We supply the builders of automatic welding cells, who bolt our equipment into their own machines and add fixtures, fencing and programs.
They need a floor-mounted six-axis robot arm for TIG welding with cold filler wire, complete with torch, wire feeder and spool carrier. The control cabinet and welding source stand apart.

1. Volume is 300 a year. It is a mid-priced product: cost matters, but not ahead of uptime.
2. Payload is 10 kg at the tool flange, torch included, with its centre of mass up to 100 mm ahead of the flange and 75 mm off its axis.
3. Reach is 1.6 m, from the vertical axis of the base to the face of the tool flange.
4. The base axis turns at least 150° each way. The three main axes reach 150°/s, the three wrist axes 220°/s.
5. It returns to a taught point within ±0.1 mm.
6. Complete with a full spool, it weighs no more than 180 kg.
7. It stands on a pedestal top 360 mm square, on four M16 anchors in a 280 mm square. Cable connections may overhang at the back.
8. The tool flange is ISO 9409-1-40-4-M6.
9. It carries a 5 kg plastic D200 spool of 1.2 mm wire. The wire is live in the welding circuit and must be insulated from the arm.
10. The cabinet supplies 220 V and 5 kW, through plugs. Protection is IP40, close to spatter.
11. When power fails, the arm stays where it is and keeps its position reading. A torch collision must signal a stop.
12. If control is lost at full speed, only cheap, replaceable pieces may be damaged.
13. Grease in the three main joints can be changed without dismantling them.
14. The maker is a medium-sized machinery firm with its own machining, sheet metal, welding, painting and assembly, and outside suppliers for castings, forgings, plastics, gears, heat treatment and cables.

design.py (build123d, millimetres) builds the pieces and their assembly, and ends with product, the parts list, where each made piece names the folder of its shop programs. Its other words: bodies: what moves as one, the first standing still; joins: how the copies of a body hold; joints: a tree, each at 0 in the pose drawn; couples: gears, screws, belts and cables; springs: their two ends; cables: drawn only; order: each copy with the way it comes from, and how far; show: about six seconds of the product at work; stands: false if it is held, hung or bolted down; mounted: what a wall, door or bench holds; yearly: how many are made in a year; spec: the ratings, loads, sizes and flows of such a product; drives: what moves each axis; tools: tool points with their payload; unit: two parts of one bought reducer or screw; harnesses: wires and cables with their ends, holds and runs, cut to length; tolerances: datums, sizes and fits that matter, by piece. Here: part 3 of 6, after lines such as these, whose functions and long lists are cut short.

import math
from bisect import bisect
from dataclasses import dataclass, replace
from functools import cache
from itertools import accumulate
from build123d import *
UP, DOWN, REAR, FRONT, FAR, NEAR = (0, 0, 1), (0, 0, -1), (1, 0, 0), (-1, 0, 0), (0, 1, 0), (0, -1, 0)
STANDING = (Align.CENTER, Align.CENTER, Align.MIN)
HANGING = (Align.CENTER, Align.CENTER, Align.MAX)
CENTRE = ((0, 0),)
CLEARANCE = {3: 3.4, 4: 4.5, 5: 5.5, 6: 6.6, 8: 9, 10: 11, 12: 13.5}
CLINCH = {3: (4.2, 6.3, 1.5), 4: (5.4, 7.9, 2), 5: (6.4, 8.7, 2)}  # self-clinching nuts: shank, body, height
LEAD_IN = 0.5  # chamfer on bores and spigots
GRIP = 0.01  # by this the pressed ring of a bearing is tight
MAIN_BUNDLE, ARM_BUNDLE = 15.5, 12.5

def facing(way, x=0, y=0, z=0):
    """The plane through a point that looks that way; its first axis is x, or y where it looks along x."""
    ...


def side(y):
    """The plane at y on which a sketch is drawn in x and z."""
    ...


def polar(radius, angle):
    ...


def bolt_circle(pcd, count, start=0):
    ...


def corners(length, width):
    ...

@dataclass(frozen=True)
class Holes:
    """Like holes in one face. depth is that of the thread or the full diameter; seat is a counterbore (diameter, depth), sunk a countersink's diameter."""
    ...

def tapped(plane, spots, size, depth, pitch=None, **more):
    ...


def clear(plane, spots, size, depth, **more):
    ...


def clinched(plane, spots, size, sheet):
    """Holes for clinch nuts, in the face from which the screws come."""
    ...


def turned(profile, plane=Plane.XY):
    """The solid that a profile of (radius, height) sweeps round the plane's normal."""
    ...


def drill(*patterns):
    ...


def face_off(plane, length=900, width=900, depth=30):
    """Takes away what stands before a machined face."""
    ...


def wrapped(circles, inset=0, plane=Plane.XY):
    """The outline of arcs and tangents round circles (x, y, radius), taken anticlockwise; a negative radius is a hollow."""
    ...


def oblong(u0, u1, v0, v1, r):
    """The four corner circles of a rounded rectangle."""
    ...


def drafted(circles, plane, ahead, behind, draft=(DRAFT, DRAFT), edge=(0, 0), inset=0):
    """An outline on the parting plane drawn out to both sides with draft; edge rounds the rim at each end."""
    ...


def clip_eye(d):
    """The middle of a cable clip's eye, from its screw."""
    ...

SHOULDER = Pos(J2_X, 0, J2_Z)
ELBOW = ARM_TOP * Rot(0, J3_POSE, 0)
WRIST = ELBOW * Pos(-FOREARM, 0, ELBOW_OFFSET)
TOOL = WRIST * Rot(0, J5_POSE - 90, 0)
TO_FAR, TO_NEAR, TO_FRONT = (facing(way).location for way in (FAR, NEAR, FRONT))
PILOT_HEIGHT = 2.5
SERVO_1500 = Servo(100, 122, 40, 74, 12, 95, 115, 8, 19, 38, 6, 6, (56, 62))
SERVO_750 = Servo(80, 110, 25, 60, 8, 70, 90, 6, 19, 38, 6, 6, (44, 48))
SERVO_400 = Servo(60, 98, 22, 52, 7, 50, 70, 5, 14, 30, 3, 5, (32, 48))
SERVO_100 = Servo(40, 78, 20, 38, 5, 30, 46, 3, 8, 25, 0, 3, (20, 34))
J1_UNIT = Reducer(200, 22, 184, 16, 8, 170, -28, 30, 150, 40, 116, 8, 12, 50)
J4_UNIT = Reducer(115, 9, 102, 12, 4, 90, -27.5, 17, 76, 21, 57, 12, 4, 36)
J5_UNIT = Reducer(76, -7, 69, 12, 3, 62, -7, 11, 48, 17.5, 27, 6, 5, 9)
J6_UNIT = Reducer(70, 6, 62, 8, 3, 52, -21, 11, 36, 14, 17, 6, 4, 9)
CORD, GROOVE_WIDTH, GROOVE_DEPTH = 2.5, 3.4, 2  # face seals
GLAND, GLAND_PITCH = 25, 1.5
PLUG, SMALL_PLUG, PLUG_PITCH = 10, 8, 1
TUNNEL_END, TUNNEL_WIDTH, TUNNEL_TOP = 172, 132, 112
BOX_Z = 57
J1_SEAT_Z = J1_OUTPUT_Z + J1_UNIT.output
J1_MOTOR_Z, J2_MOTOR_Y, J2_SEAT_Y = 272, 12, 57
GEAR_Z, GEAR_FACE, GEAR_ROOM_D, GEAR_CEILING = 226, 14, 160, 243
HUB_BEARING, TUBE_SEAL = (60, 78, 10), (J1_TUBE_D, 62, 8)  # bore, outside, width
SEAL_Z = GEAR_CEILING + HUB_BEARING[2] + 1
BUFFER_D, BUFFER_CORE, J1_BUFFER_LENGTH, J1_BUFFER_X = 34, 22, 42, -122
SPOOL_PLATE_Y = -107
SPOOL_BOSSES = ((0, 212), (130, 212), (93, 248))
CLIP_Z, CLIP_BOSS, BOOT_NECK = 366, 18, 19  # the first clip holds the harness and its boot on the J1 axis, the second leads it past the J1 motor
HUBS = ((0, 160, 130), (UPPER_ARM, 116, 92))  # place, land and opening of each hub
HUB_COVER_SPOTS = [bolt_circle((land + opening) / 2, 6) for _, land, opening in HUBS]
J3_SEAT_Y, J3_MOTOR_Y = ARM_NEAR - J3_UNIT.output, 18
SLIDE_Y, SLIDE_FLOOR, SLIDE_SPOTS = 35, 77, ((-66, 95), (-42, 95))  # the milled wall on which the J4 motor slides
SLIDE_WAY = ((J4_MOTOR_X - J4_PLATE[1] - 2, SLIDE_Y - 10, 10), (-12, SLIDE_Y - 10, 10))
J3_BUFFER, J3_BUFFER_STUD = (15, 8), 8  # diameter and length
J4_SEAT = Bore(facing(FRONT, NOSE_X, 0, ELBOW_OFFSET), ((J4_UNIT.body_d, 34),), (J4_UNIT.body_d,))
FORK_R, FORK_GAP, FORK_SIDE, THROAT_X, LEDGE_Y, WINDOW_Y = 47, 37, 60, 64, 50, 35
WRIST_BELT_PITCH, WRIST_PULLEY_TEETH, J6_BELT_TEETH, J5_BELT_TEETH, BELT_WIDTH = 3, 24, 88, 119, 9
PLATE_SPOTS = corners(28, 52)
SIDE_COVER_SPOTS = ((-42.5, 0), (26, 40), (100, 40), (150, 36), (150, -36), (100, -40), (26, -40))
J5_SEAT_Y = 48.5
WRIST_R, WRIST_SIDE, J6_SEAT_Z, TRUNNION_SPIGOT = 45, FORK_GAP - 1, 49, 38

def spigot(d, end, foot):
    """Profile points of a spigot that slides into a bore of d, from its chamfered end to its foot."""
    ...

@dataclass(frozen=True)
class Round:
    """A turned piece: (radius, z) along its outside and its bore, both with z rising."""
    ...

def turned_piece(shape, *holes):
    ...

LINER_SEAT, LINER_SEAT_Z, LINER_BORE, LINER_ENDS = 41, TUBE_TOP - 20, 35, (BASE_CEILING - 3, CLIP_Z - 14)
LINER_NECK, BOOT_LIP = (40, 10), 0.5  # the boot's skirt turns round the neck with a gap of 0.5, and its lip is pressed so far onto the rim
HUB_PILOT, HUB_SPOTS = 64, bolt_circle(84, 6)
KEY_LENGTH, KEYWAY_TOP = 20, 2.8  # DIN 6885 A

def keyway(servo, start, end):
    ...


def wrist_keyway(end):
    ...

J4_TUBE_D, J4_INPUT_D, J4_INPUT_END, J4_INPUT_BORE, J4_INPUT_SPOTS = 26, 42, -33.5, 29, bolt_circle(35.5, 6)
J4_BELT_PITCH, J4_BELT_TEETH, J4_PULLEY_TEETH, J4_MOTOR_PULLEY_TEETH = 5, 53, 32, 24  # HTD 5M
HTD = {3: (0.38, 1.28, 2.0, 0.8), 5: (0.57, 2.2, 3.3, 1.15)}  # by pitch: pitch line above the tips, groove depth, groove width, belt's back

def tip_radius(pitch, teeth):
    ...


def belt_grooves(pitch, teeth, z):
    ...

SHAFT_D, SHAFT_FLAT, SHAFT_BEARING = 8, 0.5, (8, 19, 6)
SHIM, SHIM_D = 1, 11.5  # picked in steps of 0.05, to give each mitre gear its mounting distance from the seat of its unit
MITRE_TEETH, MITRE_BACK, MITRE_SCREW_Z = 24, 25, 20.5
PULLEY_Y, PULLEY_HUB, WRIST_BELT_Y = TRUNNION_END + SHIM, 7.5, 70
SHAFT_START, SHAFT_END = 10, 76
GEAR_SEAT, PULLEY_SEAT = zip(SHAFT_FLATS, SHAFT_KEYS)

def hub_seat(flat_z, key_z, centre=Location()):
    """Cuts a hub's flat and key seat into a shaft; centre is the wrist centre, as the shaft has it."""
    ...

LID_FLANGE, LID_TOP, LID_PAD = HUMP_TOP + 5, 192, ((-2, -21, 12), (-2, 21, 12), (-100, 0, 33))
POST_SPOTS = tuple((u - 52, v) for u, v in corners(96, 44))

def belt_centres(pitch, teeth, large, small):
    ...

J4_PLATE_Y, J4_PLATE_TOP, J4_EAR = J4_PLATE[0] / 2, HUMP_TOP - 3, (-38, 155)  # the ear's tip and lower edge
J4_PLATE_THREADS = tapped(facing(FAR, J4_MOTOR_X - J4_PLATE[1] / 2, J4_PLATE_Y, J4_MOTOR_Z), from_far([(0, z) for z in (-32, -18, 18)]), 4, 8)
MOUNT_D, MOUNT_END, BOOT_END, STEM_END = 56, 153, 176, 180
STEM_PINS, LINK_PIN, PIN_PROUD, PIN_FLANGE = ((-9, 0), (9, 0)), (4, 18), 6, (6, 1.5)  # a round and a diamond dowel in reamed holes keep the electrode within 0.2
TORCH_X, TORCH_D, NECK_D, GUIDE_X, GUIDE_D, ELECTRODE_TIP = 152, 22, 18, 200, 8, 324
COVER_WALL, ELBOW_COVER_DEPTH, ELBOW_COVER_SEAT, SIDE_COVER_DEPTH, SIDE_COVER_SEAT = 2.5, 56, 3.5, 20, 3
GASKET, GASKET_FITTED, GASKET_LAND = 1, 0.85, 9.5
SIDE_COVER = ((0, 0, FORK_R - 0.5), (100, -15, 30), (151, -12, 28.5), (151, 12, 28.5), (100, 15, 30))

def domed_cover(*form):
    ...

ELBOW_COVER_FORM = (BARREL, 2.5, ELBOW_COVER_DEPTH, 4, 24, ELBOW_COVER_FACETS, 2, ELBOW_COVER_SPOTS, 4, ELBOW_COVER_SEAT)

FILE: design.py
SIDE_COVER_FORM = (SIDE_COVER, 0, SIDE_COVER_DEPTH, 16, 6, (), 22, SIDE_COVER_SPOTS, 3, SIDE_COVER_SEAT)


def make_elbow_cover():
    return domed_cover(*ELBOW_COVER_FORM)


@cache
def make_side_cover():
    return domed_cover(*SIDE_COVER_FORM)


@cache
def make_side_cover_gasket():
    return plate(wrapped(SIDE_COVER) - wrapped(SIDE_COVER, GASKET_LAND), GASKET, clear(facing(UP, z=GASKET), SIDE_COVER_SPOTS, 3, GASKET))


# ---------------------------------------------------------------- sheet metal


def panel(plane, t, width, length, *more):
    """A flat of the sheet that starts at the plane's x axis; more lists further corners on its right side. Gives the plane at its far edge."""
    right = [(width / 2, 0), (width / 2, length), *more]
    outline = Face(Wire.make_polygon([*right, *((-u, v) for u, v in right[::-1])]))
    add(Solid.extrude(outline, (0, 0, t)).moved(plane.location))
    return Plane(plane.location * Pos(0, right[-1][1]))


def fold(plane, t, width, angle=90):
    """A bend upward along the plane's x axis, with an inside radius of one thickness. Gives the plane in which the sheet goes on."""
    cut = Face(Wire.make_polygon([(-width / 2, 0, 0), (width / 2, 0, 0), (width / 2, 0, t), (-width / 2, 0, t)]))
    add(Solid.revolve(cut, angle, Axis((0, 0, 2 * t), REAR)).moved(plane.location))
    return Plane(plane.location * Pos(0, 0, 2 * t) * Rot(angle, 0, 0) * Pos(0, 0, -2 * t))


def rim(turn, reach, along=0):
    """An edge of the flat that lies on z = 0."""
    return Plane(Rot(0, 0, turn) * Pos(along, reach))


def plate(outline, t, *holes):
    with BuildPart() as flat:
        extrude(outline, t)
        drill(*holes)
    return flat.part


def disc(d):
    return Face(Wire.make_circle(d / 2))


BOX_SHEET, BOX = 2, (TUNNEL_WIDTH, 106, 66)  # width, height, depth
BOX_AT = facing(FRONT, TUNNEL_END + BOX[2], 0, BOX_Z).location
POWER_CUT, POWER_SPOTS = (86, 35), corners(103, 32)  # size 16B bulkhead housing
SIGNAL_CUT, SIGNAL_SPOTS = (73, 24), corners(86, 17.5)  # size 16A bulkhead housing
LID_SHEET, BATTERY_LID, BATTERY_WINDOW, BATTERY_LID_SPOTS = 1.5, (94, 54), (78, 37), corners(86, 46)
BATTERY_PLANE = Plane((BOX[0] / 2, 0, 36), x_dir=FAR, z_dir=REAR)
BOX_SCREWS = clear(facing(DOWN), corners(108, 84), 5, BOX_SHEET)
POWER_NUTS, SIGNAL_NUTS = clinched(facing(DOWN, 0, 15), POWER_SPOTS, 4, BOX_SHEET), clinched(facing(DOWN, 0, -31), SIGNAL_SPOTS, 3, BOX_SHEET)
BOX_EARTH_NUT = clinched(facing(UP, -55, -18, BOX_SHEET), CENTRE, 5, BOX_SHEET)
TOOTHED_WASHER = (3.2, 6, 0.4)  # cuts through the powder coat, and so earths the battery lid; drawn flat
BATTERY_LID_NUTS = clinched(BATTERY_PLANE, BATTERY_LID_SPOTS, 3, BOX_SHEET)
CELL, CELL_PAD = (14.5, 50.5), (44, 28, 5)  # the foam is squeezed to 3.5
RETAINER, RETAINER_POST, RETAINER_SPOTS = (67, 34, 11), 18, bolt_circle(57, 2)
BOARD, BOARD_SPOTS, BOARD_POST = (50, 32, 1.6), bolt_circle(42, 2), 6
BATTERY_AT = BOX_AT * BATTERY_PLANE.location
RETAINER_AT = BATTERY_AT * Pos(0, 0, -RETAINER_POST - LID_SHEET)
BOARD_AT = RETAINER_AT * Pos(0, 0, LID_SHEET - BOARD_POST) * Rot(180, 0, 0)


def make_connector_box():
    t, (width, height, depth) = BOX_SHEET, BOX
    with BuildPart() as box:
        Box(width - 4 * t, height - 4 * t, t, align=STANDING)
        for turn, length, reach in ((0, width, height), (90, height, width), (180, width, height), (270, height, width)):
            panel(fold(rim(turn, reach / 2 - 2 * t), t, length - 4 * t), t, length - 2 * t - 0.6, depth - 2 * t)
        with BuildSketch():
            for nuts, cut in ((POWER_NUTS, POWER_CUT), (SIGNAL_NUTS, SIGNAL_CUT)):
                with Locations(nuts.plane.origin):
                    RectangleRounded(*cut, 2)
        with BuildSketch(BATTERY_PLANE.offset(-t)):
            RectangleRounded(*BATTERY_WINDOW, 2)
        extrude(amount=t, mode=Mode.SUBTRACT)
        drill(BOX_SCREWS, POWER_NUTS, SIGNAL_NUTS, BOX_EARTH_NUT, BATTERY_LID_NUTS)
    return box.part


def make_battery_lid():
    length, width = BATTERY_LID
    return plate(wrapped(oblong(-length / 2, length / 2, -width / 2, width / 2, 3)), LID_SHEET, clear(facing(DOWN), BATTERY_LID_SPOTS + RETAINER_SPOTS, 3, LID_SHEET))


def make_battery_retainer():
    t, (length, width, height) = LID_SHEET, RETAINER
    with BuildPart() as retainer:
        Box(length, width - 4 * t, t, align=STANDING)
        for turn in (0, 180):
            panel(fold(rim(turn, width / 2 - 2 * t), t, length), t, length, height - 2 * t)
        drill(clear(facing(DOWN), RETAINER_SPOTS, 3, t), Holes(facing(DOWN), BOARD_SPOTS, 4.2, t, through=True))
    return retainer.part


HUB_COVER = 2
MOTOR_PLATE, BELT_TAKE_UP = (44, 62, 3), 3
WRIST_MOTOR_THREADS = tapped(facing(UP, z=MOTOR_PLATE[2]), SERVO_100.spots, 3, MOTOR_PLATE[2], through=True)


def make_shoulder_hub_cover():
    return plate(disc(HUBS[0][1]), HUB_COVER, clear(facing(DOWN), HUB_COVER_SPOTS[0], 4, HUB_COVER))


def make_elbow_hub_cover():
    return plate(disc(HUBS[1][1]), HUB_COVER, clear(facing(DOWN), HUB_COVER_SPOTS[1], 4, HUB_COVER))


@cache
def make_wrist_motor_plate():
    with BuildPart() as flat:
        with BuildSketch():
            RectangleRounded(*MOTOR_PLATE[:2], 6)
            Circle(SERVO_100.pilot / 2 + 0.15, mode=Mode.SUBTRACT)
            with Locations(*PLATE_SPOTS):
                SlotCenterToCenter(BELT_TAKE_UP, CLEARANCE[4], mode=Mode.SUBTRACT)
        extrude(amount=MOTOR_PLATE[2])
        drill(WRIST_MOTOR_THREADS)
    return flat.part


SLIDE_SHEET, SLIDE_TRAVEL = SLIDE_Y - J4_PLATE_Y, (7, 2)  # down to put the belt on, up to tension it
SLIDE_OUTLINE = (*oblong(0, -34, 85, 111, 4)[:2], *oblong(SLIDE_WAY[0][0], -90, 100, J4_PLATE_TOP, 4)[1:], (-76, 89, 4))
SLIDE_SCREWS = clear(J4_PLATE_THREADS.plane.offset(SLIDE_SHEET), J4_PLATE_THREADS.spots, 4, SLIDE_SHEET, sunk=9.4)


def make_j4_motor_slide():
    down, up = SLIDE_TRAVEL
    with BuildPart() as slide:
        with BuildSketch(side(SLIDE_Y)):
            add(wrapped(SLIDE_OUTLINE))
            with Locations(*((x, z + (down - up) / 2) for x, z in SLIDE_SPOTS)):
                SlotCenterToCenter(down + up, CLEARANCE[6], 90, mode=Mode.SUBTRACT)
        extrude(amount=SLIDE_SHEET)
        drill(SLIDE_SCREWS)
    return slide.part


# ---------------------------------------------------------------- wire feeder (from the middle of its underside)

FEEDER, FEEDER_SHEET, FEEDER_SHOULDER, FEEDER_SLANT = (216, 140, 195), 1.5, 162, 30  # length, width, height
FEEDER_X, POST_LENGTH, PLATFORM_SHEET, FEEDER_FOOT = -28, 38, 3, 7
PLATFORM, PLATFORM_SKIRT = (196, 116), (120, 30)
PLATFORM_AT = ELBOW * Pos(FEEDER_X - 8, 0, LID_TOP + POST_LENGTH + PLATFORM_SHEET) * Rot(180, 0, 0)
FEEDER_AT = ELBOW * Pos(FEEDER_X, 0, LID_TOP + POST_LENGTH + PLATFORM_SHEET + FEEDER_FOOT)
FEEDER_SPOTS, TRAY_WIDTH, TRAY_LIP, TRAY_TAB, END_TAB = corners(160, 70), FEEDER[1] - 2 * FEEDER_SHEET, 18, 16, 88
WIRE_Z, BUTTON, DOOR_Y, HINGE_X = 63, (15, 34), -26, (-62, 62)
DRIVE_X, DRIVE_Y, BRACKET_SHEET, BRACKET = -20, 16, 3, (100, 86, 104)
# The filler wire is in the welding circuit: the drive and the two ports are insulated from the case, and the case from the arm
INSULATOR, SCREW_BUSH = 3, (8, 8, 13, 2)  # the bush's shank and flange, each diameter and length
BRACKET_Y, BUSH_HOLE = DRIVE_Y + INSULATOR, SCREW_BUSH[0] + 0.5
PANEL_THREAD, PORT_FLANGE, PORT_SPIGOT, PORT_WASHER = 12, (40, 3), 20, (12.2, 30, 2)  # the thread is M12 x 1
ROLL_D = 30
PULL, PULL_AT = (14, 34), facing(NEAR, -4, -FEEDER[1] / 2, 38)

PLATFORM_SCREWS = clear(facing(DOWN), tuple((u - FEEDER_X + 8, v) for u, v in POST_SPOTS), 6, PLATFORM_SHEET)
HOSE_D, HOSE_TIE = 30, (-88, 55, 22)  # the hose pack's middle, from the platform
TIE_HOLE = Holes(facing(DOWN, HOSE_TIE[0], 40), CENTRE, 8, PLATFORM_SHEET, through=True)
FEEDER_NUTS = clinched(facing(DOWN, 8), FEEDER_SPOTS, 5, PLATFORM_SHEET)
FEEDER_SCREWS = Holes(facing(UP, z=FEEDER_SHEET), FEEDER_SPOTS, BUSH_HOLE, FEEDER_SHEET, through=True)
HOOD_NUTS = [
    clinched(facing(UP, z=FEEDER[2] - FEEDER_SHEET), corners(FEEDER[0] - 21, 32), 3, FEEDER_SHEET),
    clinched(facing(FAR, 0, TRAY_WIDTH / 2, 11), bolt_circle(160, 2), 3, FEEDER_SHEET),
]
HINGE_SPOTS = [tuple((x + u, DOOR_Y + v) for x in HINGE_X for u in (-11, 11)) for v in (10, -10)]
HINGE_NUTS = [clinched(facing(UP, z=FEEDER[2]), spots, 3, FEEDER_SHEET) for spots in HINGE_SPOTS]
END_PORTS = [Holes(facing(FRONT, -FEEDER[0] / 2, *spot), CENTRE, d + 0.2, FEEDER_SHEET, through=True) for spot, d in (((0, WIRE_Z), PORT_SPIGOT), (BUTTON, PANEL_THREAD))]
END_SCREWS = clear(facing(DOWN), corners(FEEDER[0] - 21, 64), 3, FEEDER_SHEET)
END_NUTS = clinched(facing(DOWN, z=FEEDER_SHEET), END_SCREWS.spots[1:3], 3, FEEDER_SHEET)
BRACKET_NUTS = clinched(facing(DOWN, 0, -27), corners(70, 58), 4, BRACKET_SHEET)
BRACKET_AT = FEEDER_AT * Pos(DRIVE_X, 0, FEEDER_SHEET)
DRIVE_PLATE, DRIVE_MOTOR_D = oblong(-46, 46, -19, 52, 6), 42
DRIVE_PLANE = facing(NEAR, 0, BRACKET_Y, WIRE_Z - FEEDER_SHEET - ROLL_D / 2)
DRIVE_NUTS = clinched(DRIVE_PLANE, ((-38, -10), (38, -10), (38, 40)), 5, BRACKET_SHEET)
DRIVE_SCREWS = Holes(facing(UP, z=9), DRIVE_NUTS.spots, BUSH_HOLE, 9, through=True)


def make_feeder_platform():
    t, (length, width) = PLATFORM_SHEET, PLATFORM
    with BuildPart() as platform:
        Box(length, width - 6 * t, t, align=STANDING)
        for turn, way in ((0, 1), (180, -1)):
            tab = panel(rim(turn, width / 2 - 3 * t, way * (length - PLATFORM_SKIRT[0]) / 2), t, PLATFORM_SKIRT[0], t)
            panel(fold(tab, t, PLATFORM_SKIRT[0]), t, PLATFORM_SKIRT[0], PLATFORM_SKIRT[1] - 2 * t)
        drill(PLATFORM_SCREWS, FEEDER_NUTS, TIE_HOLE)
    return platform.part


def make_feeder_tray():
    t, length = FEEDER_SHEET, FEEDER[0]
    with BuildPart() as tray:
        Box(length - 3 * t, TRAY_WIDTH - 4 * t, t, align=STANDING)
        for turn in (0, 180):
            panel(fold(rim(turn, TRAY_WIDTH / 2 - 2 * t), t, length - 3 * t), t, length - 3 * t, TRAY_LIP - 2 * t)
        drill(FEEDER_SCREWS, HOOD_NUTS[1], END_SCREWS, clear(facing(DOWN, DRIVE_X, BRACKET_NUTS.plane.origin.Y), BRACKET_NUTS.spots, 4, t))
    return tray.part


@cache
def make_feeder_end():
    t, (length, _, height) = FEEDER_SHEET, FEEDER
    wall, top = TRAY_WIDTH - 0.6, height - 8 * t
    with BuildPart() as end:
        foot = fold(panel(rim(90, length / 2 - TRAY_TAB).offset(t), t, END_TAB, TRAY_TAB - 2 * t), t, END_TAB)
        face = panel(panel(foot, t, END_TAB, t), t, wall, FEEDER_SHOULDER - 4 * t, (wall / 2 - (top + 4 * t - FEEDER_SHOULDER) * math.tan(math.radians(FEEDER_SLANT)), top))
        panel(fold(panel(face, t, END_TAB, t), t, END_TAB), t, END_TAB, TRAY_TAB - 2 * t)
        drill(HOOD_NUTS[0], END_NUTS, *END_PORTS)
    return end.part


def feeder_wall(turn):
    return Plane(Rot(0, 0, turn) * Pos(0, FEEDER[1] / 2, 0) * Rot(90, 0, 0))


def feeder_side(turn, reach):
    """A side wall, its slanted shoulder, and the top as far as reach past the middle."""
    t, (length, _, height) = FEEDER_SHEET, FEEDER
    lean = math.radians(FEEDER_SLANT)
    slant = fold(panel(feeder_wall(turn), t, length, FEEDER_SHOULDER), t, length, FEEDER_SLANT)
    top = fold(panel(slant, t, length, (height - FEEDER_SHOULDER - 2 * t) / math.cos(lean)), t, length, 90 - FEEDER_SLANT)
    panel(top, t, length, abs(top.origin.Y) + reach)


def make_feeder_hood():
    with BuildPart() as hood:
        feeder_side(0, -DOOR_Y - 0.5)
        drill(HINGE_NUTS[0], *(clear(h.plane.offset(FEEDER_SHEET), h.spots, 3, FEEDER_SHEET) for h in HOOD_NUTS))
    return hood.part


def make_feeder_door():
    with BuildPart() as door:
        feeder_side(180, DOOR_Y - 0.5)
        with BuildSketch(PULL_AT):
            RectangleRounded(*PULL, 1)
        extrude(amount=-FEEDER_SHEET, mode=Mode.SUBTRACT)
        drill(HINGE_NUTS[1])
    return door.part


def make_drive_bracket():
    t, (length, foot, height) = BRACKET_SHEET, BRACKET
    with BuildPart() as bracket:
        panel(fold(panel(rim(0, BRACKET_Y - t - foot + 2 * t), t, length, foot - 2 * t), t, length), t, length, height - 2 * t)
        drill(BRACKET_NUTS, DRIVE_NUTS, Holes(DRIVE_PLANE, CENTRE, DRIVE_MOTOR_D + 8, t, through=True))
    return bracket.part


def make_drive_insulator():
    return plate(wrapped(DRIVE_PLATE, -3) - disc(DRIVE_MOTOR_D + 0.5), INSULATOR, clear(facing(UP, z=INSULATOR), DRIVE_NUTS.spots, 5, INSULATOR))


# A wire liner's 8 mm ferrule bottoms in the port, and its M14 x 1 union nut holds it there
LINER_THREAD, FERRULE, PORT_SHANK, PORT_COLLAR, PORT_END, PORT_RELIEF = 14, (8.2, 10), 15, 3, 12, 2
WIRE_PORT = Round(
    [(PANEL_THREAD / 2 - 0.6, -PORT_SHANK), (PANEL_THREAD / 2, 0.6 - PORT_SHANK), (PANEL_THREAD / 2, 0), (13, 0), (13, PORT_COLLAR - 1), (12, PORT_COLLAR), (LINER_THREAD / 2, PORT_COLLAR), (LINER_THREAD / 2, PORT_END - 0.6), (LINER_THREAD / 2 - 0.6, PORT_END)],
    [(2, -PORT_SHANK), (2, PORT_END - FERRULE[1]), (FERRULE[0] / 2, PORT_END - FERRULE[1]), (FERRULE[0] / 2, PORT_END)],
)
PORT_INSULATOR = Round(
    [(PORT_SPIGOT / 2 - 0.3, 0.2 - FEEDER_SHEET), (PORT_SPIGOT / 2, 0.5 - FEEDER_SHEET), (PORT_SPIGOT / 2, 0), (PORT_FLANGE[0] / 2, 0), (PORT_FLANGE[0] / 2, PORT_FLANGE[1])],
    [(PORT_WASHER[0] / 2, 0.2 - FEEDER_SHEET), (PORT_WASHER[0] / 2, PORT_FLANGE[1])],
)


@cache
def make_wire_port():
    return turned_piece(WIRE_PORT)


@cache
def make_port_insulator():
    return turned_piece(PORT_INSULATOR)


# ---------------------------------------------------------------- spool carrier (z from the plate toward the near side)

SPOOL_CENTRE, SPOOL_PLATE = (187, 356), 5
SPOOL_AT = facing(NEAR, SPOOL_CENTRE[0], SPOOL_PLATE_Y - SPOOL_PLATE, SPOOL_CENTRE[1]).location
SPOOL_PLATE_OUTLINE = ((0, 211, 15), (130, 211, 15), (*SPOOL_CENTRE, 40), (76, 320, 30))
SPOOL, SPOOL_NARROWEST, SPOOL_Z = (200, 50.5, 55), 52, 30  # D200 spool (ISO 544, S 200): outside, least bore, greatest width
SPOOL_HUB_R = SPOOL[1] / 2 - 0.25
SPOUT, SPOUT_DEPTH = ((60, -76, 10), (158, -42, 10), (202, 0, 10), (158, 42, 10), (60, 76, 10)), 36
SHELL_R, SHELL_DEPTH, SHELL_WALL, SHELL_DRAFT, SHELL_EDGE, SHELL_FLANGE = 130, 62, 2, 3, 14, 4
SHELL_BAND = (1.5, 9, 3)  # the rounded band at the rim: its step, width and radius
SPINDLE_END, JOURNAL_END, BRAKE_Z, BRAKE_DISC = 2 * SHELL_DEPTH - SHELL_WALL, SPOOL_Z + SPOOL_NARROWEST - 2, SPOOL_Z + SPOOL[2], (70, 3)
BRAKE_SPRING = (17, 2, 14, 19)  # outside, wire, fitted and free length
SPINDLE_FOOT, SPINDLE_FLAT, CASE_SPOTS = 24, 5, bolt_circle(60, 2)  # the foot bears on the plate through the case; the flat keys the brake disc
SPINDLE_FLAT_Z = JOURNAL_END + 1  # so far the disc can follow a narrow spool
SPINDLE = Round([(SPINDLE_FOOT / 2 - LEAD_IN, 0), (SPINDLE_FOOT / 2, LEAD_IN), (SPINDLE_FOOT / 2, SHELL_WALL), (19.5, SHELL_WALL), (20, SHELL_WALL + 0.5), (20, SPOOL_Z - 6.5), (19.5, SPOOL_Z - 6), (9.9, SPOOL_Z - 6), (9.9, JOURNAL_END - 1), (8.9, JOURNAL_END), (6, JOURNAL_END), (6, SPINDLE_END - 1.2), (4.8, SPINDLE_END)])
SPINDLE_THREADS = [tapped(facing(DOWN), CENTRE, 12, 18), tapped(facing(UP, z=SPINDLE_END), CENTRE, 4, 10)]
SPOOL_HUB = Round([(34, SPOOL_Z - 6), (34, SPOOL_Z), (SPOOL_HUB_R, SPOOL_Z), (SPOOL_HUB_R, JOURNAL_END - 2), (SPOOL_HUB_R - 1, JOURNAL_END)], [(11, SPOOL_Z - 6), (10, SPOOL_Z - 5), (10, JOURNAL_END)])
BUSH_D, BUSH_Z, CLIP_ANGLES = 14, 16, (128, -70)


def outlet_plane():
    """Where the wire leaves the spout's upper wall."""
    slope = math.tan(math.radians(SHELL_DRAFT))
    wall = wrapped(SPOUT, BUSH_Z * slope).edges().filter_by(GeomType.LINE).sort_by(Axis.Y)[-1]
    along = wall % 0.5
    return Plane(wall @ 0.16 + Vector(0, 0, BUSH_Z), z_dir=Vector(abs(along.Y), abs(along.X), slope))


OUTLET_HOLE = Holes(outlet_plane(), CENTRE, BUSH_D, SHELL_WALL + 0.5, through=True)
LID_HOLE = clear(facing(UP, z=SHELL_DEPTH), CENTRE, 4, SHELL_WALL)
CASE_HOLES = (replace(LID_HOLE, d=SPINDLE_FOOT + 1), replace(LID_HOLE, spots=CASE_SPOTS))
CASE_THREADS = tapped(facing(UP, *SPOOL_CENTRE, SPOOL_PLATE), CASE_SPOTS, 4, SPOOL_PLATE, through=True)


def make_spool_plate():
    return plate(wrapped(SPOOL_PLATE_OUTLINE), SPOOL_PLATE, clear(facing(UP, z=SPOOL_PLATE), SPOOL_BOSSES, 8, SPOOL_PLATE), clear(facing(UP, z=SPOOL_PLATE), (SPOOL_CENTRE,), 12, SPOOL_PLATE), CASE_THREADS)


def make_spool_spindle():
    with BuildPart() as spindle:
        add(turned_piece(SPINDLE, *SPINDLE_THREADS))
        face_off(facing(REAR, SPINDLE_FLAT, 0, SPINDLE_FLAT_Z + 25), 20, 50)
    return spindle.part


def make_spool_hub():
    return turned_piece(SPOOL_HUB)


def make_brake_disc():
    with BuildPart() as brake:
        Cylinder(BRAKE_DISC[0] / 2, BRAKE_DISC[1], align=STANDING)
        with BuildSketch():
            Circle(6.15)
            split(bisect_by=facing(FRONT, SPINDLE_FLAT + 0.15))
        extrude(amount=BRAKE_DISC[1], mode=Mode.SUBTRACT)
    return brake.part


def make_brake_spring():
    return sleeve(BRAKE_SPRING[0] - 2 * BRAKE_SPRING[1], BRAKE_SPRING[0], BRAKE_SPRING[2])


def shell_form(wall=0):
    step, width, radius = SHELL_BAND
    with BuildPart() as band:
        extrude(disc(2 * (SHELL_R + step - wall)), width - wall, taper=SHELL_DRAFT)
        fillet(band.edges().sort_by(Axis.Z)[-1], radius - wall)
    with BuildPart() as form:
        extrude(disc(2 * (SHELL_R - wall)), SHELL_DEPTH - wall, taper=SHELL_DRAFT)
        fillet(form.edges().sort_by(Axis.Z)[-1], SHELL_EDGE - wall)
        add(drafted(SPOUT, Plane.XY, SPOUT_DEPTH - wall, 0, (SHELL_DRAFT, 0), (6 - wall, 0), wall))
        fillet(form.edges(Select.NEW), 3 + wall)
        add(band.part)
    return form.part


def spool_shell(*holes):
    with BuildPart() as shell:
        add(shell_form())
        with BuildSketch() as flange:
            Circle(SHELL_R + SHELL_FLANGE)
            add(wrapped(SPOUT, -SHELL_FLANGE))
            fillet(flange.vertices().group_by(Axis.X)[0], 10)
        extrude(amount=SHELL_WALL)
        add(shell_form(SHELL_WALL), mode=Mode.SUBTRACT)
        drill(*holes)
    return shell.part


def make_spool_case():
    return spool_shell(*CASE_HOLES)


def make_spool_lid():
    return spool_shell(LID_HOLE, OUTLET_HOLE)


# ---------------------------------------------------------------- standard parts

CAP_HEAD = {3: (5.5, 2.5), 4: (7, 3), 5: (8.5, 4), 6: (10, 5), 8: (13, 6), 10: (16, 8), 12: (18, 10)}  # ISO 4762: head, key
BUTTON_HEAD = {3: (5.7, 1.65, 2), 4: (7.6, 2.2, 2.5), 6: (10.5, 3.3, 4)}  # ISO 7380: head, height, key
WASHER_M4, WASHER_M5, WASHER_M6 = (4.3, 9, 0.8), (5.3, 10, 1), (6.4, 12, 1.6)  # ISO 7089


def hexagon(across, z0, z1, mode=Mode.ADD):
    outline = Face(Wire.make_polygon([(*spot, z0) for spot in bolt_circle(across / math.cos(math.pi / 6), 6)]))
    add(Solid.extrude(outline, (0, 0, z1 - z0)), mode=mode)


def rod(d, z0, z1, mode=Mode.ADD, plane=Plane.XY):
    add(Solid.make_cylinder(d / 2, abs(z1 - z0), plane.offset(min(z0, z1))), mode=mode)


def block(x0, x1, y0, y1, z0, z1, mode=Mode.ADD):
    add(Solid.make_box(x1 - x0, y1 - y0, z1 - z0, Plane((x0, y0, z0))), mode=mode)


@cache
def cap_screw(d, length):
    head, key = CAP_HEAD[d]
    with BuildPart() as screw:
        add(turned([(0, -length), (0.42 * d, -length), (d / 2, 0.08 * d - length), (d / 2, 0), (head / 2, 0), (head / 2, 0.9 * d), (head / 2 - 0.1 * d, d), (0, d)]))
        hexagon(key, 0.45 * d, d, Mode.SUBTRACT)
    return screw.part


@cache
def button_screw(d, length):
    head, height, key = BUTTON_HEAD[d]
    with BuildPart() as screw:
        Cylinder(head / 2, height, align=STANDING)
        fillet(screw.edges().sort_by(Axis.Z)[-1], 0.85 * height)
        rod(d, -length, 0)
        hexagon(key, 0.3 * height, height, Mode.SUBTRACT)
    return screw.part

@cache
def make_sunk_screw():
    with BuildPart() as screw:  # ISO 10642 M4 x 10
        add(turned([(0, -10), (1.7, -10), (2, -9.7), (2, -2.48), (4.48, 0), (0, 0)]))
        hexagon(2.5, -1.5, 0, Mode.SUBTRACT)
    return screw.part


@cache
def set_screw(d, length):
    with BuildPart() as screw:
        Cylinder(d / 2, length, align=HANGING)
        chamfer(screw.edges().sort_by(Axis.Z)[0], 0.12 * d)
        hexagon(d / 2, -d / 2, 0, Mode.SUBTRACT)
    return screw.part


@cache
def sleeve(inside, outside, length):
    with BuildPart() as ring:
        Cylinder(outside / 2, length, align=STANDING)
        Hole(inside / 2)
    return ring.part


@cache
def nut(d, across, height):
    with BuildPart() as piece:
        hexagon(across, 0, height)
        Hole(d / 2)
    return piece.part


@cache
def clinch_nut(d):
    shank, body, height = CLINCH[d]
    with BuildPart() as piece:
        rod(body, 0, height)
        rod(shank, -0.9, 0)
        Hole(d / 2)
    return piece.part


def make_lock_nut():
    with BuildPart() as piece:
        hexagon(18, 0, 10.8)
        add(turned([(0, 0), (8.45, 0), (8.45, 13.2), (7.2, 14.4), (0, 14.4)]))
        Hole(6)
    return piece.part


@cache
def pin(d, length):
    with BuildPart() as dowel:
        Cylinder(d / 2, abs(length), align=STANDING if length > 0 else HANGING)
        chamfer(dowel.edges().filter_by(GeomType.CIRCLE), 0.1 * d)
    return dowel.part


def make_diamond_pin():
    """Its flange is shut in between link and stem; its head bears only across the line to the round dowel"""
    (d, _), (flange_d, flange) = LINK_PIN, PIN_FLANGE
    with BuildPart() as dowel:
        add(pin(d, flange + PIN_PROUD))
        with BuildSketch(Plane.XY.offset(flange)):
            Circle(d)
            RegularPolygon(0.6 * d, 4, mode=Mode.SUBTRACT)
            with Locations((-0.9 * d, 0), (0.9 * d, 0)):
                Rectangle(d, d)
        extrude(amount=PIN_PROUD, mode=Mode.SUBTRACT)
        rod(flange_d, 0, flange)
        add(pin(d + 2 * GRIP, -10).moved(Pos(0, 0, flange)))
    return dowel.part


@cache
def o_ring(ring_bore, cord=CORD):
    with BuildPart() as ring:
        Torus((ring_bore + cord) / 2, cord / 2)
    return ring.part


def inner_ring(size):
    return sleeve(size[0], size[0] + 0.32 * (size[1] - size[0]), size[2])


@cache
def outer_ring(size):
    """The outer ring with the balls and seals, which lie a little below its faces."""
    inner, land = (size[0] / 2 + share * (size[1] - size[0]) / 2 for share in (0.33, 0.7))
    with BuildPart() as ring:
        add(turned([(inner, 0.4), (land, 0.4), (land, 0), (size[1] / 2, 0), (size[1] / 2, size[2]), (land, size[2]), (land, size[2] - 0.4), (inner, size[2] - 0.4)]))
    return ring.part


def lip_seal(size):
    shaft, seat, width = size[0] / 2, size[1] / 2, size[2]
    with BuildPart() as seal:
        add(turned([(seat, 0), (seat, width), (shaft + 0.6, width), (shaft - 0.15, 0.3 * width), (shaft + 0.5, 0.1 * width), (shaft + 1.6, 0.1 * width), (shaft + 1.8, width - 1.2), (seat - 1.2, width - 1.2), (seat - 1.2, 0)]))
    return seal.part


@cache
def make_grease_plug():
    with BuildPart() as plug:
        rod(PLUG, -8, 0)
        rod(14, 0, 3)
        hexagon(5, -2, 3, Mode.SUBTRACT)
    return plug.part


@cache
def stop_buffer(length):
    with BuildPart() as buffer:
        rod(BUFFER_D, 0.5, length)
        fillet(buffer.edges().filter_by(GeomType.CIRCLE), 2)
        Hole(BUFFER_CORE / 2)
    return buffer.part


@cache
def make_j3_buffer():
    with BuildPart() as buffer:
        rod(J3_BUFFER[0], 0, J3_BUFFER[1])
        fillet(buffer.edges().sort_by(Axis.Z)[-1], 2)
        rod(4, -J3_BUFFER_STUD, 0)
    return buffer.part


@cache
def make_screw_bush():
    shank, length, flange, height = SCREW_BUSH
    with BuildPart() as bush:
        rod(shank, -length, 0)
        rod(flange, 0, height)
        Hole(WASHER_M5[0] / 2)
    return bush.part


STANDOFF = {5: (8, 8), 6: (10, 10)}  # across flats, length of the stud
BOX_POST, J2_POST, J3_POST, CLIP_SPACER = (5, BOX[2] - BOX_SHEET), (6, 90), (6, 75), (6.4, 14, 8)  # thread and length; the last three bring the arm's clips into one plane


def post_end(size, length):
    return tapped(facing(UP, z=length), CENTRE, size, 2 * size)


@cache
def standoff(size, length):
    across, stud = STANDOFF[size]
    with BuildPart() as post:
        hexagon(across, 0, length)
        rod(size, -stud, 0)
        drill(post_end(size, length))
    return post.part


GLAND_HEIGHT, GLAND_THREAD, SLIT, CLIP_FOOT = 28, 8, 0.2, 1.6


@cache
def cable_gland():
    """Two hinged halves that close round the laid harness; they and their slit seal are one piece"""
    with BuildPart() as gland:
        rod(28, 0, GLAND_HEIGHT)
        fillet(gland.edges().sort_by(Axis.Z)[-1], 5)
        hexagon(30, 0, 7)
        hexagon(30, 11, 21)
        rod(GLAND, -GLAND_THREAD, 0)
        rod(19, -GLAND_THREAD, GLAND_HEIGHT - 12, Mode.SUBTRACT)
        Hole(ARM_BUNDLE / 2)
        block(-16, 20, -SLIT / 2, SLIT / 2, -GLAND_THREAD, GLAND_HEIGHT, Mode.SUBTRACT)
    return gland.part


def make_j1_boot():
    """Turns with the turret, and shuts the mouth of the J1 liner with a wiping lip"""
    bell, roof, neck, top, rim = LINER_NECK[0] / 2 + 0.5, LINER_ENDS[1] + 1, MAIN_BUNDLE / 2, CLIP_Z + 7, LINER_NECK[0] / 2 - 1
    outside = [(bell, roof - 9), (bell + 2, roof - 9), (bell + 2, roof + 1), (bell + 1, roof + 2), (BOOT_NECK / 2, roof + 3.5), (BOOT_NECK / 2, top)]
    lip = [(rim - 1, roof), (rim - 0.5, LINER_ENDS[1] - BOOT_LIP), (rim + 0.5, LINER_ENDS[1] - BOOT_LIP), (rim + 1, roof)]
    with BuildPart() as boot:
        add(turned([*outside, (neck, top), (neck, roof + 2), (neck + 2, roof), *lip, (bell, roof)]))
        block(0, bell + 2, -SLIT / 2, SLIT / 2, roof - 9, top, Mode.SUBTRACT)
    return boot.part


@cache
def p_clip(d, screw=5):
    reach, _, r = clip_eye(d)
    eye = facing(FAR, reach, -6, r)
    with BuildPart() as clip:
        block(-6, reach, -6, 6, 0, CLIP_FOOT)
        rod(2 * r - 0.2, 0, 12, plane=eye)
        rod(d, 0, 12, Mode.SUBTRACT, eye)
        rod(screw + 0.3, 0, 2, Mode.SUBTRACT)
    return clip.part


# ---------------------------------------------------------------- servos

ROUND_SOCKETS = ((facing(REAR, 70, 0, -78), 28, 56), (facing(REAR, 50, 0, -140), 22, 50))  # power and encoder: face, the plug's diameter and length
PLUG_TAIL = (26, 30)  # where the cable leaves an angled plug: along it, to its side
MINI_FIT, MICRO_FIT_6, MICRO_FIT_8 = (14.2, 10, 9.2), (10.3, 7.3, 6.2), (13.3, 7.3, 6.2)
SOCKETS = {  # power and encoder
    SERVO_750: ((Plane((46, -12, -88), FAR, UP), MINI_FIT), (Plane((45, 12, -88), FAR, UP), MICRO_FIT_8)),
    SERVO_400: ((Plane((35, -9, -74), FAR, DOWN), MICRO_FIT_6), (Plane((35, 9, -74), FAR, DOWN), MICRO_FIT_8)),
    SERVO_100: ((facing(DOWN, 0, 24.8, -48), MICRO_FIT_6), (facing(DOWN, 0, -24.8, -48), MICRO_FIT_8)),  # plugged outside the forearm; the plugs go in through the notches
}
SHAFT_END_THREAD = tapped(facing(UP, z=SERVO_1500.shaft), CENTRE, 6, 15)


def screw_heads(plane, spots, d, height):
    add([turned([(0, 0), (d / 2, 0), (d / 2, 0.7 * height), (0.4 * d, height), (d / 4, height), (d / 4, height / 3), (0, height / 3)], Plane(plane.location * Pos(*spot))) for spot in spots])


@cache
def servo_case(s):
    head = CAP_HEAD[s.screw][0]
    with BuildPart() as case:
        with BuildSketch():
            RectangleRounded(s.frame, s.frame, s.frame / 12)
        extrude(amount=-s.body)
        with BuildSketch(Plane.XY.offset(-s.flange)):
            with PolarLocations(s.pcd / 2 + head / 2 * math.sqrt(2), 4, 45, rotate=False):
                RectangleRounded(2 * head + 2, 2 * head + 2, head / 2 + 1)
        extrude(amount=-s.body, mode=Mode.SUBTRACT)
        with BuildSketch(Plane.XY.offset(-0.2 * s.body), Plane.XY.offset(-0.76 * s.body)):  # joints of the end shields
            Rectangle(2 * s.frame, 2 * s.frame)
            Rectangle(s.frame - 1.2, s.frame - 1.2, mode=Mode.SUBTRACT)
        extrude(amount=-1, mode=Mode.SUBTRACT)
        add(turned([(0, -s.body - s.cap), (s.cap_d / 2 - 2, -s.body - s.cap), (s.cap_d / 2, 2 - s.body - s.cap), (s.cap_d / 2, -s.body), (0, -s.body)]))
        add(turned([(0, PILOT_HEIGHT), *spigot(s.pilot, PILOT_HEIGHT, 0), (0, 0)]))
        if s in SOCKETS:
            for mouth, (width, height, depth) in SOCKETS[s]:
                with Locations(mouth.location):
                    Box(width + 2.4, height + 3.2, depth + 3, align=HANGING)
                    Box(width, height, depth, align=HANGING, mode=Mode.SUBTRACT)
        else:
            with BuildSketch(Plane.XY.offset(-s.body - 6)):  # cooling flutes of the encoder cap
                with PolarLocations(s.cap_d / 2, 20, 37.5, 300):
                    Circle(2.2)
            extrude(amount=-s.cap, mode=Mode.SUBTRACT)
            for face, d, _ in ROUND_SOCKETS:
                with Locations(face.offset(-6).location):
                    Box(d + 6, d + 6, 16, align=HANGING)
                rod(d, -6, 0, plane=face)
                rod(d - 5, 0, 10, plane=face)
                screw_heads(face.offset(-6), corners(d, d), 4.5, 1.8)
            screw_heads(facing(DOWN, z=-s.body), bolt_circle(s.cap_d + 14, 4, 25), 7, 3)
            for face in (facing(FRONT, -s.frame / 2, 28, -100), facing(FAR, 28, s.frame / 2, -100)):  # of the brake
                screw_heads(face, CENTRE, 5.5, 1.8)
        drill(clear(Plane.XY, s.spots, s.screw, s.flange))
        rod(s.rotor[0] + 1, -s.flange - 9, -s.flange - 11 - s.rotor[1], Mode.SUBTRACT)
        rod(s.shaft_d + s.shoulder + 0.1, PILOT_HEIGHT, -s.body - 5, Mode.SUBTRACT)
    return case.part


def key_place(s):
    return Pos(s.shaft_d / 2 + 2.5 - s.key, 0, s.shoulder + 2 + KEY_LENGTH / 2)


@cache
def make_key(width, length=KEY_LENGTH):
    with BuildPart() as key:
        with BuildSketch(Plane.YZ):
            SlotOverall(length, width, rotation=90)
        extrude(amount=width)
    return key.part


@cache
def servo_rotor(s):
    with BuildPart() as rotor:
        rod(s.shaft_d, 0, s.shaft)
        chamfer(rotor.edges().sort_by(Axis.Z)[-1], LEAD_IN)
        rod(s.shaft_d + s.shoulder, s.shoulder, -s.body - 4.8)
        rod(s.rotor[0], -s.flange - 10, -s.flange - 10 - s.rotor[1])
        if s.shaft_d == SHAFT_D:
            hub_seat(*PULLEY_SEAT, Pos(0, 0, -LEDGE_Y))
        else:
            add(make_key(s.key).moved(key_place(s)), mode=Mode.SUBTRACT)
        if s.shaft == SERVO_1500.shaft:
            drill(SHAFT_END_THREAD)
    return rotor.part


@cache
def angled_plug(d, length):
    with BuildPart() as plug:
        add(turned([(0, 0), (d / 2, 0), (d / 2, 14), (d / 2 - 2, 15), (d / 2 - 2, length - 16), (d / 2 - 0.5, length - 15), (d / 2 - 0.5, length - 7), (d / 2 - 4, length), (0, length)]))
        rod(d - 8, 0, PLUG_TAIL[1], plane=facing(FRONT, z=PLUG_TAIL[0]))
        rod(d - 5, 0, 10, Mode.SUBTRACT)
    return plug.part


# ---------------------------------------------------------------- reducers

J1_UNIT_AT = facing(DOWN, z=J1_SEAT_Z).location
J2_UNIT_AT = SHOULDER * Pos(0, J2_SEAT_Y, 0) * TO_FAR
J3_UNIT_AT = ELBOW * Pos(0, J3_SEAT_Y, 0) * TO_FAR
J4_UNIT_AT = ELBOW * J4_SEAT.plane.location
J5_UNIT_AT = WRIST * Pos(0, J5_SEAT_Y, 0) * TO_NEAR
J6_UNIT_AT = TOOL * Pos(0, 0, J6_SEAT_Z)
HUB_THREADS = tapped(facing(UP, z=GEAR_Z), HUB_SPOTS, 5, 10, through=True)
J4_INPUT_THREADS = tapped(facing(DOWN, z=J4_INPUT_END), J4_INPUT_SPOTS, 3, 5, through=True)
INPUT_GEAR_END = 72


def reducer_housing(u, nose_d):
    with BuildPart() as case:
        add(turned([(0, u.back), *spigot(u.body_d, u.back, 0), (0, 0)]))
        add(turned([(0, u.nose), *spigot(nose_d, u.nose, 0), (0, 0)]))
        rod(u.flange_d, 0, u.flange)
        drill(clear(facing(UP, z=max(u.flange, 0)), u.spots, u.screw, abs(u.flange)))
    return case.part


def reducer_output(u, back):
    with BuildPart() as output:
        add(turned([(0, u.output), *spigot(u.output_d, u.output, back), (0, back)]))
        rod(u.output_d + 6, back + 3, back + 6)  # the main bearing
        rod(u.bore, back, u.output, Mode.SUBTRACT)
        drill(u.output_threads)
    return output.part


def cycloidal_case(u):
    with BuildPart() as case:
        add(reducer_housing(u, u.body_d))
        rod(u.output_d + 0.1, u.back, u.nose, Mode.SUBTRACT)
        rod(u.output_d + 6.2, u.back + 4.9, u.back + 8.1, Mode.SUBTRACT)
    return case.part


def strain_wave_housing(u, back, nose_d):
    with BuildPart() as case:
        add(reducer_housing(u, nose_d))
        rod(u.output_d + 0.1, back - 0.3, u.nose, Mode.SUBTRACT)
        rod(u.output_d + 6.2, back + 2.9, back + 6.1, Mode.SUBTRACT)
        rod(u.bore - 0.9, u.back, u.nose, Mode.SUBTRACT)
        rod(0.68 * u.body_d + 0.4, back - 5.2, back, Mode.SUBTRACT)
    return case.part


def wave_generator(u, back, end):
    with BuildPart() as shaft:
        rod(u.bore - 1, end, back + 6)
        chamfer(shaft.edges().sort_by(Axis.Z)[0], LEAD_IN)
        rod(0.68 * u.body_d, back - 5, back - 0.5)
    return shaft.part


def make_j5_wave_generator():
    with BuildPart() as shaft:
        add(wave_generator(J5_UNIT, 2, J5_SEAT_Y - SHAFT_END))
        hub_seat(*PULLEY_SEAT, facing(DOWN, z=J5_SEAT_Y).location)
    return shaft.part


def make_j6_wave_generator():
    with BuildPart() as shaft:
        add(wave_generator(J6_UNIT, 0, SHAFT_START - J6_SEAT_Z))
        hub_seat(*GEAR_SEAT, Pos(0, 0, -J6_SEAT_Z))
        rod(SHIM_D, MITRE_BACK + SHIM - J6_SEAT_Z, J6_UNIT.back - 0.4)  # takes the mitre gear's thrust
    return shaft.part


def make_j1_reducer_output():
    with BuildPart() as output:
        add(reducer_output(J1_UNIT, J1_UNIT.back + 2))
        rod(70.1, J1_UNIT.back, -5.9, Mode.SUBTRACT)
    return output.part


def make_j1_input_hub():
    journal = HUB_BEARING[0] / 2
    with BuildPart() as hub:
        add(turned([(24.5, J1_SEAT_Z + 6), (35, J1_SEAT_Z + 6), (35, GEAR_Z - 10), (50, GEAR_Z - 10), (50, GEAR_Z), *spigot(HUB_PILOT, GEAR_CEILING, GEAR_Z)[::-1], (journal, GEAR_CEILING), (journal, SEAL_Z - 1.5), (journal - LEAD_IN, SEAL_Z - 1), (24.5, SEAL_Z - 1)]))
        drill(HUB_THREADS)
    return hub.part


@cache
def make_input_gear():
    s = SERVO_1500
    with BuildPart() as gear:
        rod(32, s.shoulder, s.shaft + 8)
        rod(18, s.shaft, INPUT_GEAR_END)
        rod(s.shaft_d, s.shoulder, s.shaft + 0.5, Mode.SUBTRACT)
        keyway(s, s.shoulder, s.shaft)
        Hole(CLEARANCE[6] / 2)
    return gear.part


def make_j4_wave_generator():
    with BuildPart() as shaft:
        add(wave_generator(J4_UNIT, 2, J4_INPUT_END + 1))
        add(turned([(0, J4_INPUT_END), *spigot(J4_INPUT_D, J4_INPUT_END, J4_UNIT.back - 0.4), (0, J4_UNIT.back - 0.4)]))
        Hole(J4_INPUT_BORE / 2)
        drill(J4_INPUT_THREADS)
    return shaft.part


# ---------------------------------------------------------------- belts, pulleys and mitre gears


class Belt:
    """A toothed belt round a pulley at the origin and a second one on the x axis."""

    def __init__(self, pitch, teeth, first, second):
        self.pitch, self.teeth, self.centres = pitch, teeth, belt_centres(pitch, teeth, first, second)
        self.radii = [n * pitch / (2 * math.pi) for n in (first, second)]
        self.lean = math.asin((self.radii[0] - self.radii[1]) / self.centres)
        self.run, self.wrap = self.centres * math.cos(self.lean), self.radii[1] * (math.pi - 2 * self.lean)

    def point(self, s, out):
        (r1, r2), a = self.radii, self.lean
        if s < self.run:
            return (r1 + out) * math.sin(a) + s * math.cos(a), (r1 + out) * math.cos(a) - s * math.sin(a)
        if s < self.run + self.wrap:
            u, v = polar(r2 + out, self.turn(1, s))
            return self.centres + u, v
        if s < 2 * self.run + self.wrap:
            u, v = self.point(2 * self.run + self.wrap - s - 1e-9, out)
            return u, -v
        return polar(r1 + out, self.turn(0, s))

    def turn(self, pulley, s=None):
        """The angle on a pulley of the point s along the belt; without s, that of a tooth."""
        s = self.pitch / 2 if s is None else s
        if pulley:
            return math.degrees(math.pi / 2 - self.lean - (s - self.run) / self.radii[1])
        return math.degrees(self.lean - math.pi / 2 - (s - 2 * self.run - self.wrap) / self.radii[0])


J4_BELT = Belt(J4_BELT_PITCH, J4_BELT_TEETH, J4_PULLEY_TEETH, J4_MOTOR_PULLEY_TEETH)
J5_BELT, J6_BELT = (Belt(WRIST_BELT_PITCH, teeth, WRIST_PULLEY_TEETH, WRIST_PULLEY_TEETH) for teeth in (J5_BELT_TEETH, J6_BELT_TEETH))


def toothed_belt(b):
    land, depth, width, back = HTD[b.pitch]
    tooth = [(-0.48 * width, 0), (-0.22 * width, 0.82 * depth), (0.22 * width, 0.82 * depth), (0.48 * width, 0)]
    inside = Wire.make_polygon([b.point((k + 0.5) * b.pitch + u, -land - v) for k in range(b.teeth) for u, v in tooth])
    with BuildPart() as belt:
        extrude(Face(wrapped(((0, 0, b.radii[0] + back), (b.centres, 0, b.radii[1] + back))).outer_wire(), [inside]).moved(Pos(0, 0, -BELT_WIDTH / 2)), BELT_WIDTH, UP)
    return belt.part


WRIST_PULLEY_THREAD = tapped(facing(REAR, 8, 0, PULLEY_HUB / 2), CENTRE, 3, 4.5, through=True)
J4_PULLEY_HUB = 11.5
J4_PULLEY_THREAD = tapped(facing(REAR, 15, 0, 7), CENTRE, 4, 6, through=True)
MITRE_THREAD = tapped(facing(REAR, 8, 0, MITRE_SCREW_Z), CENTRE, 3, 4.5, through=True)


@cache
def timing_pulley(pitch, teeth, shaft_d, hub, flanged=True):
    r, thread = tip_radius(pitch, teeth), WRIST_PULLEY_THREAD if shaft_d == SHAFT_D else J4_PULLEY_THREAD
    with BuildPart() as pulley:
        rod(2 * r, hub, hub + 13)
        extrude(belt_grooves(pitch, teeth, hub), 13, mode=Mode.SUBTRACT)
        if flanged:
            rod(2 * r + 5, hub, hub + 1.2)
            rod(2 * r + 5, hub + 11.8, hub + 13)
        rod(2 * thread.plane.origin.X, 0, hub)
        Hole(shaft_d / 2)
        if shaft_d == SHAFT_D:
            wrist_keyway(hub + 13)
        else:
            keyway(SERVO_400, 0, hub + 13)
        drill(thread)
    return pulley.part


@cache
def make_mitre_gear():
    cone, spur = MITRE_TEETH / math.sqrt(2), MITRE_TEETH * math.sqrt(2) / 2
    flank = [(-1.25, 0.92), (-0.5, 0.85), (0, 0.72), (0.5, 0.53), (1, 0.29)]  # height over the pitch cone, half thickness
    spot = lambda k, h, w: polar(math.tan(math.pi / 4 + math.atan(h / cone)), 360 * k / MITRE_TEETH + math.degrees(w / (spur + h)) * math.sqrt(2))
    outline = [spot(k, h, w) for k in range(MITRE_TEETH) for h, w in [(h, -w) for h, w in flank] + flank[::-1]]
    with BuildPart() as gear:
        add(Solid.make_loft([Wire.make_polygon([(u * z, v * z, z) for u, v in outline]) for z in (6, 15)], ruled=True))
        add(turned([(0, 9.5), (7.5, 9.5), (10, 7), (14, 10), (10.5, 13.5), (0, 13.5)]), mode=Mode.INTERSECT)
        rod(16, 12, MITRE_BACK)
        Hole(SHAFT_D / 2)
        wrist_keyway(MITRE_BACK)
        drill(MITRE_THREAD)
    return gear.part


# ---------------------------------------------------------------- base connectors and cells

MODULE_PITCH, INSERT_BACK = 14.7, -4
POWER_MODULES = {"J1": (40, 1, 4), "J2": (40, 1, 4), "J3": (16, 2, 3), "wrist": (10, 2, 6)}  # amps a contact, and their columns and rows
MODULE_X = {name: MODULE_PITCH * (k - 1.5) for k, name in enumerate(POWER_MODULES)}


def make_power_housing():
    with BuildPart() as housing:
        extrude(wrapped(oblong(-56.5, 56.5, -21.5, 21.5, 4)), 4)
        extrude(wrapped(oblong(-46.5, 46.5, -21.5, 21.5, 4)), 28)
        for way in (1, -1):  # the two locking levers
            with Locations((way * 30, 0, 22)):
                Box(22, 52, 10)
        block(-41.5, 41.5, -17, 17, 0, 28, Mode.SUBTRACT)
        block(-43, 43, -17, 17, 20, 28, Mode.SUBTRACT)
        drill(clear(facing(UP, z=4), POWER_SPOTS, 4, 4))
    return housing.part


def make_power_insert():
    """The frame with its earth terminal and four contact modules."""
    with BuildPart() as insert:
        block(-36, 36, -17, 17, INSERT_BACK, 23)
        block(-43, 43, -17, 17, 20, 23)
        block(-41, -36, -5, 5, INSERT_BACK, 20)
        for name, (amps, columns, rows) in POWER_MODULES.items():
            with Locations((MODULE_X[name], 0, 32)):
                Box(MODULE_PITCH - 0.6, 32, 9, align=HANGING)
                with GridLocations(6, 30 / rows, columns, rows):
                    Hole(1 + amps / 32, 6)
    return insert.part


def make_signal_housing():
    with BuildPart() as housing:
        extrude(wrapped(oblong(-48, 48, -14.5, 14.5, 3)), 4)
        extrude(wrapped(oblong(-39.5, 39.5, -14.5, 14.5, 3)), 26)
        block(-30, 30, 14.5, 21, 14, 26)  # the locking lever
        block(-34.5, 34.5, -11.5, 11.5, 0, 26, Mode.SUBTRACT)
        block(-36.5, 36.5, -11.5, 11.5, 18, 26, Mode.SUBTRACT)
        drill(clear(facing(UP, z=4), SIGNAL_SPOTS, 3, 4))
    return housing.part


def make_signal_insert():
    """A 50-way D-sub on its adapter plate."""
    with BuildPart() as insert:
        block(-36.5, 36.5, -11.5, 11.5, 18, 21)
        block(-27.5, 27.5, -7, 7, INSERT_BACK, 18)
        extrude(wrapped(((22.5, -3, 2.5), (23.7, 3, 2.5), (-23.7, 3, 2.5), (-22.5, -3, 2.5)), plane=facing(UP, z=21)), 6)
        with BuildSketch(Plane.XY.offset(27)):
            for columns, rows in ((17, 2), (16, 1)):
                with GridLocations(2.77, 5.68, columns, rows):
                    Circle(0.6)
        extrude(amount=-5, mode=Mode.SUBTRACT)
    return insert.part


@cache
def make_encoder_cell():
    with BuildPart() as cell:
        Cylinder(CELL[0] / 2, CELL[1], align=STANDING)
        fillet(cell.edges().filter_by(GeomType.CIRCLE), 0.5)
    return cell.part


def make_cell_pad():
    with BuildPart() as pad:
        Box(*CELL_PAD, align=HANGING)
    return pad.part


# ---------------------------------------------------------------- collision mount and torch

MOUNT_FLOOR, SWITCH_Z, STEM_D = 10, 128, 26
STEM_THREAD = tapped(facing(UP, z=STEM_END), CENTRE, 6, 15)
HANDLE = ((166, TORCH_X, 12.5, 12.5), (159, TORCH_X, 14, 13), (153, TORCH_X + 6, 27, 17), (140, TORCH_X + 5, 26, 17), (112, TORCH_X + 10, 17, 16), (70, TORCH_X + 20, 15.5, 15.5), (22, TORCH_X + 33, 15, 15))  # z, x, half length, half width
GAS_WAY = Plane((TORCH_X, 0, 150), z_dir=(HANDLE[-1][1] - TORCH_X, 0, HANDLE[-1][0] - 150))
HANDLE_KNOB = facing(FRONT, TORCH_X - 18, 0, 110)
HANDLE_SOCKET = facing(UP, TORCH_X - 8, 20, 128)  # M8, for the collision switch
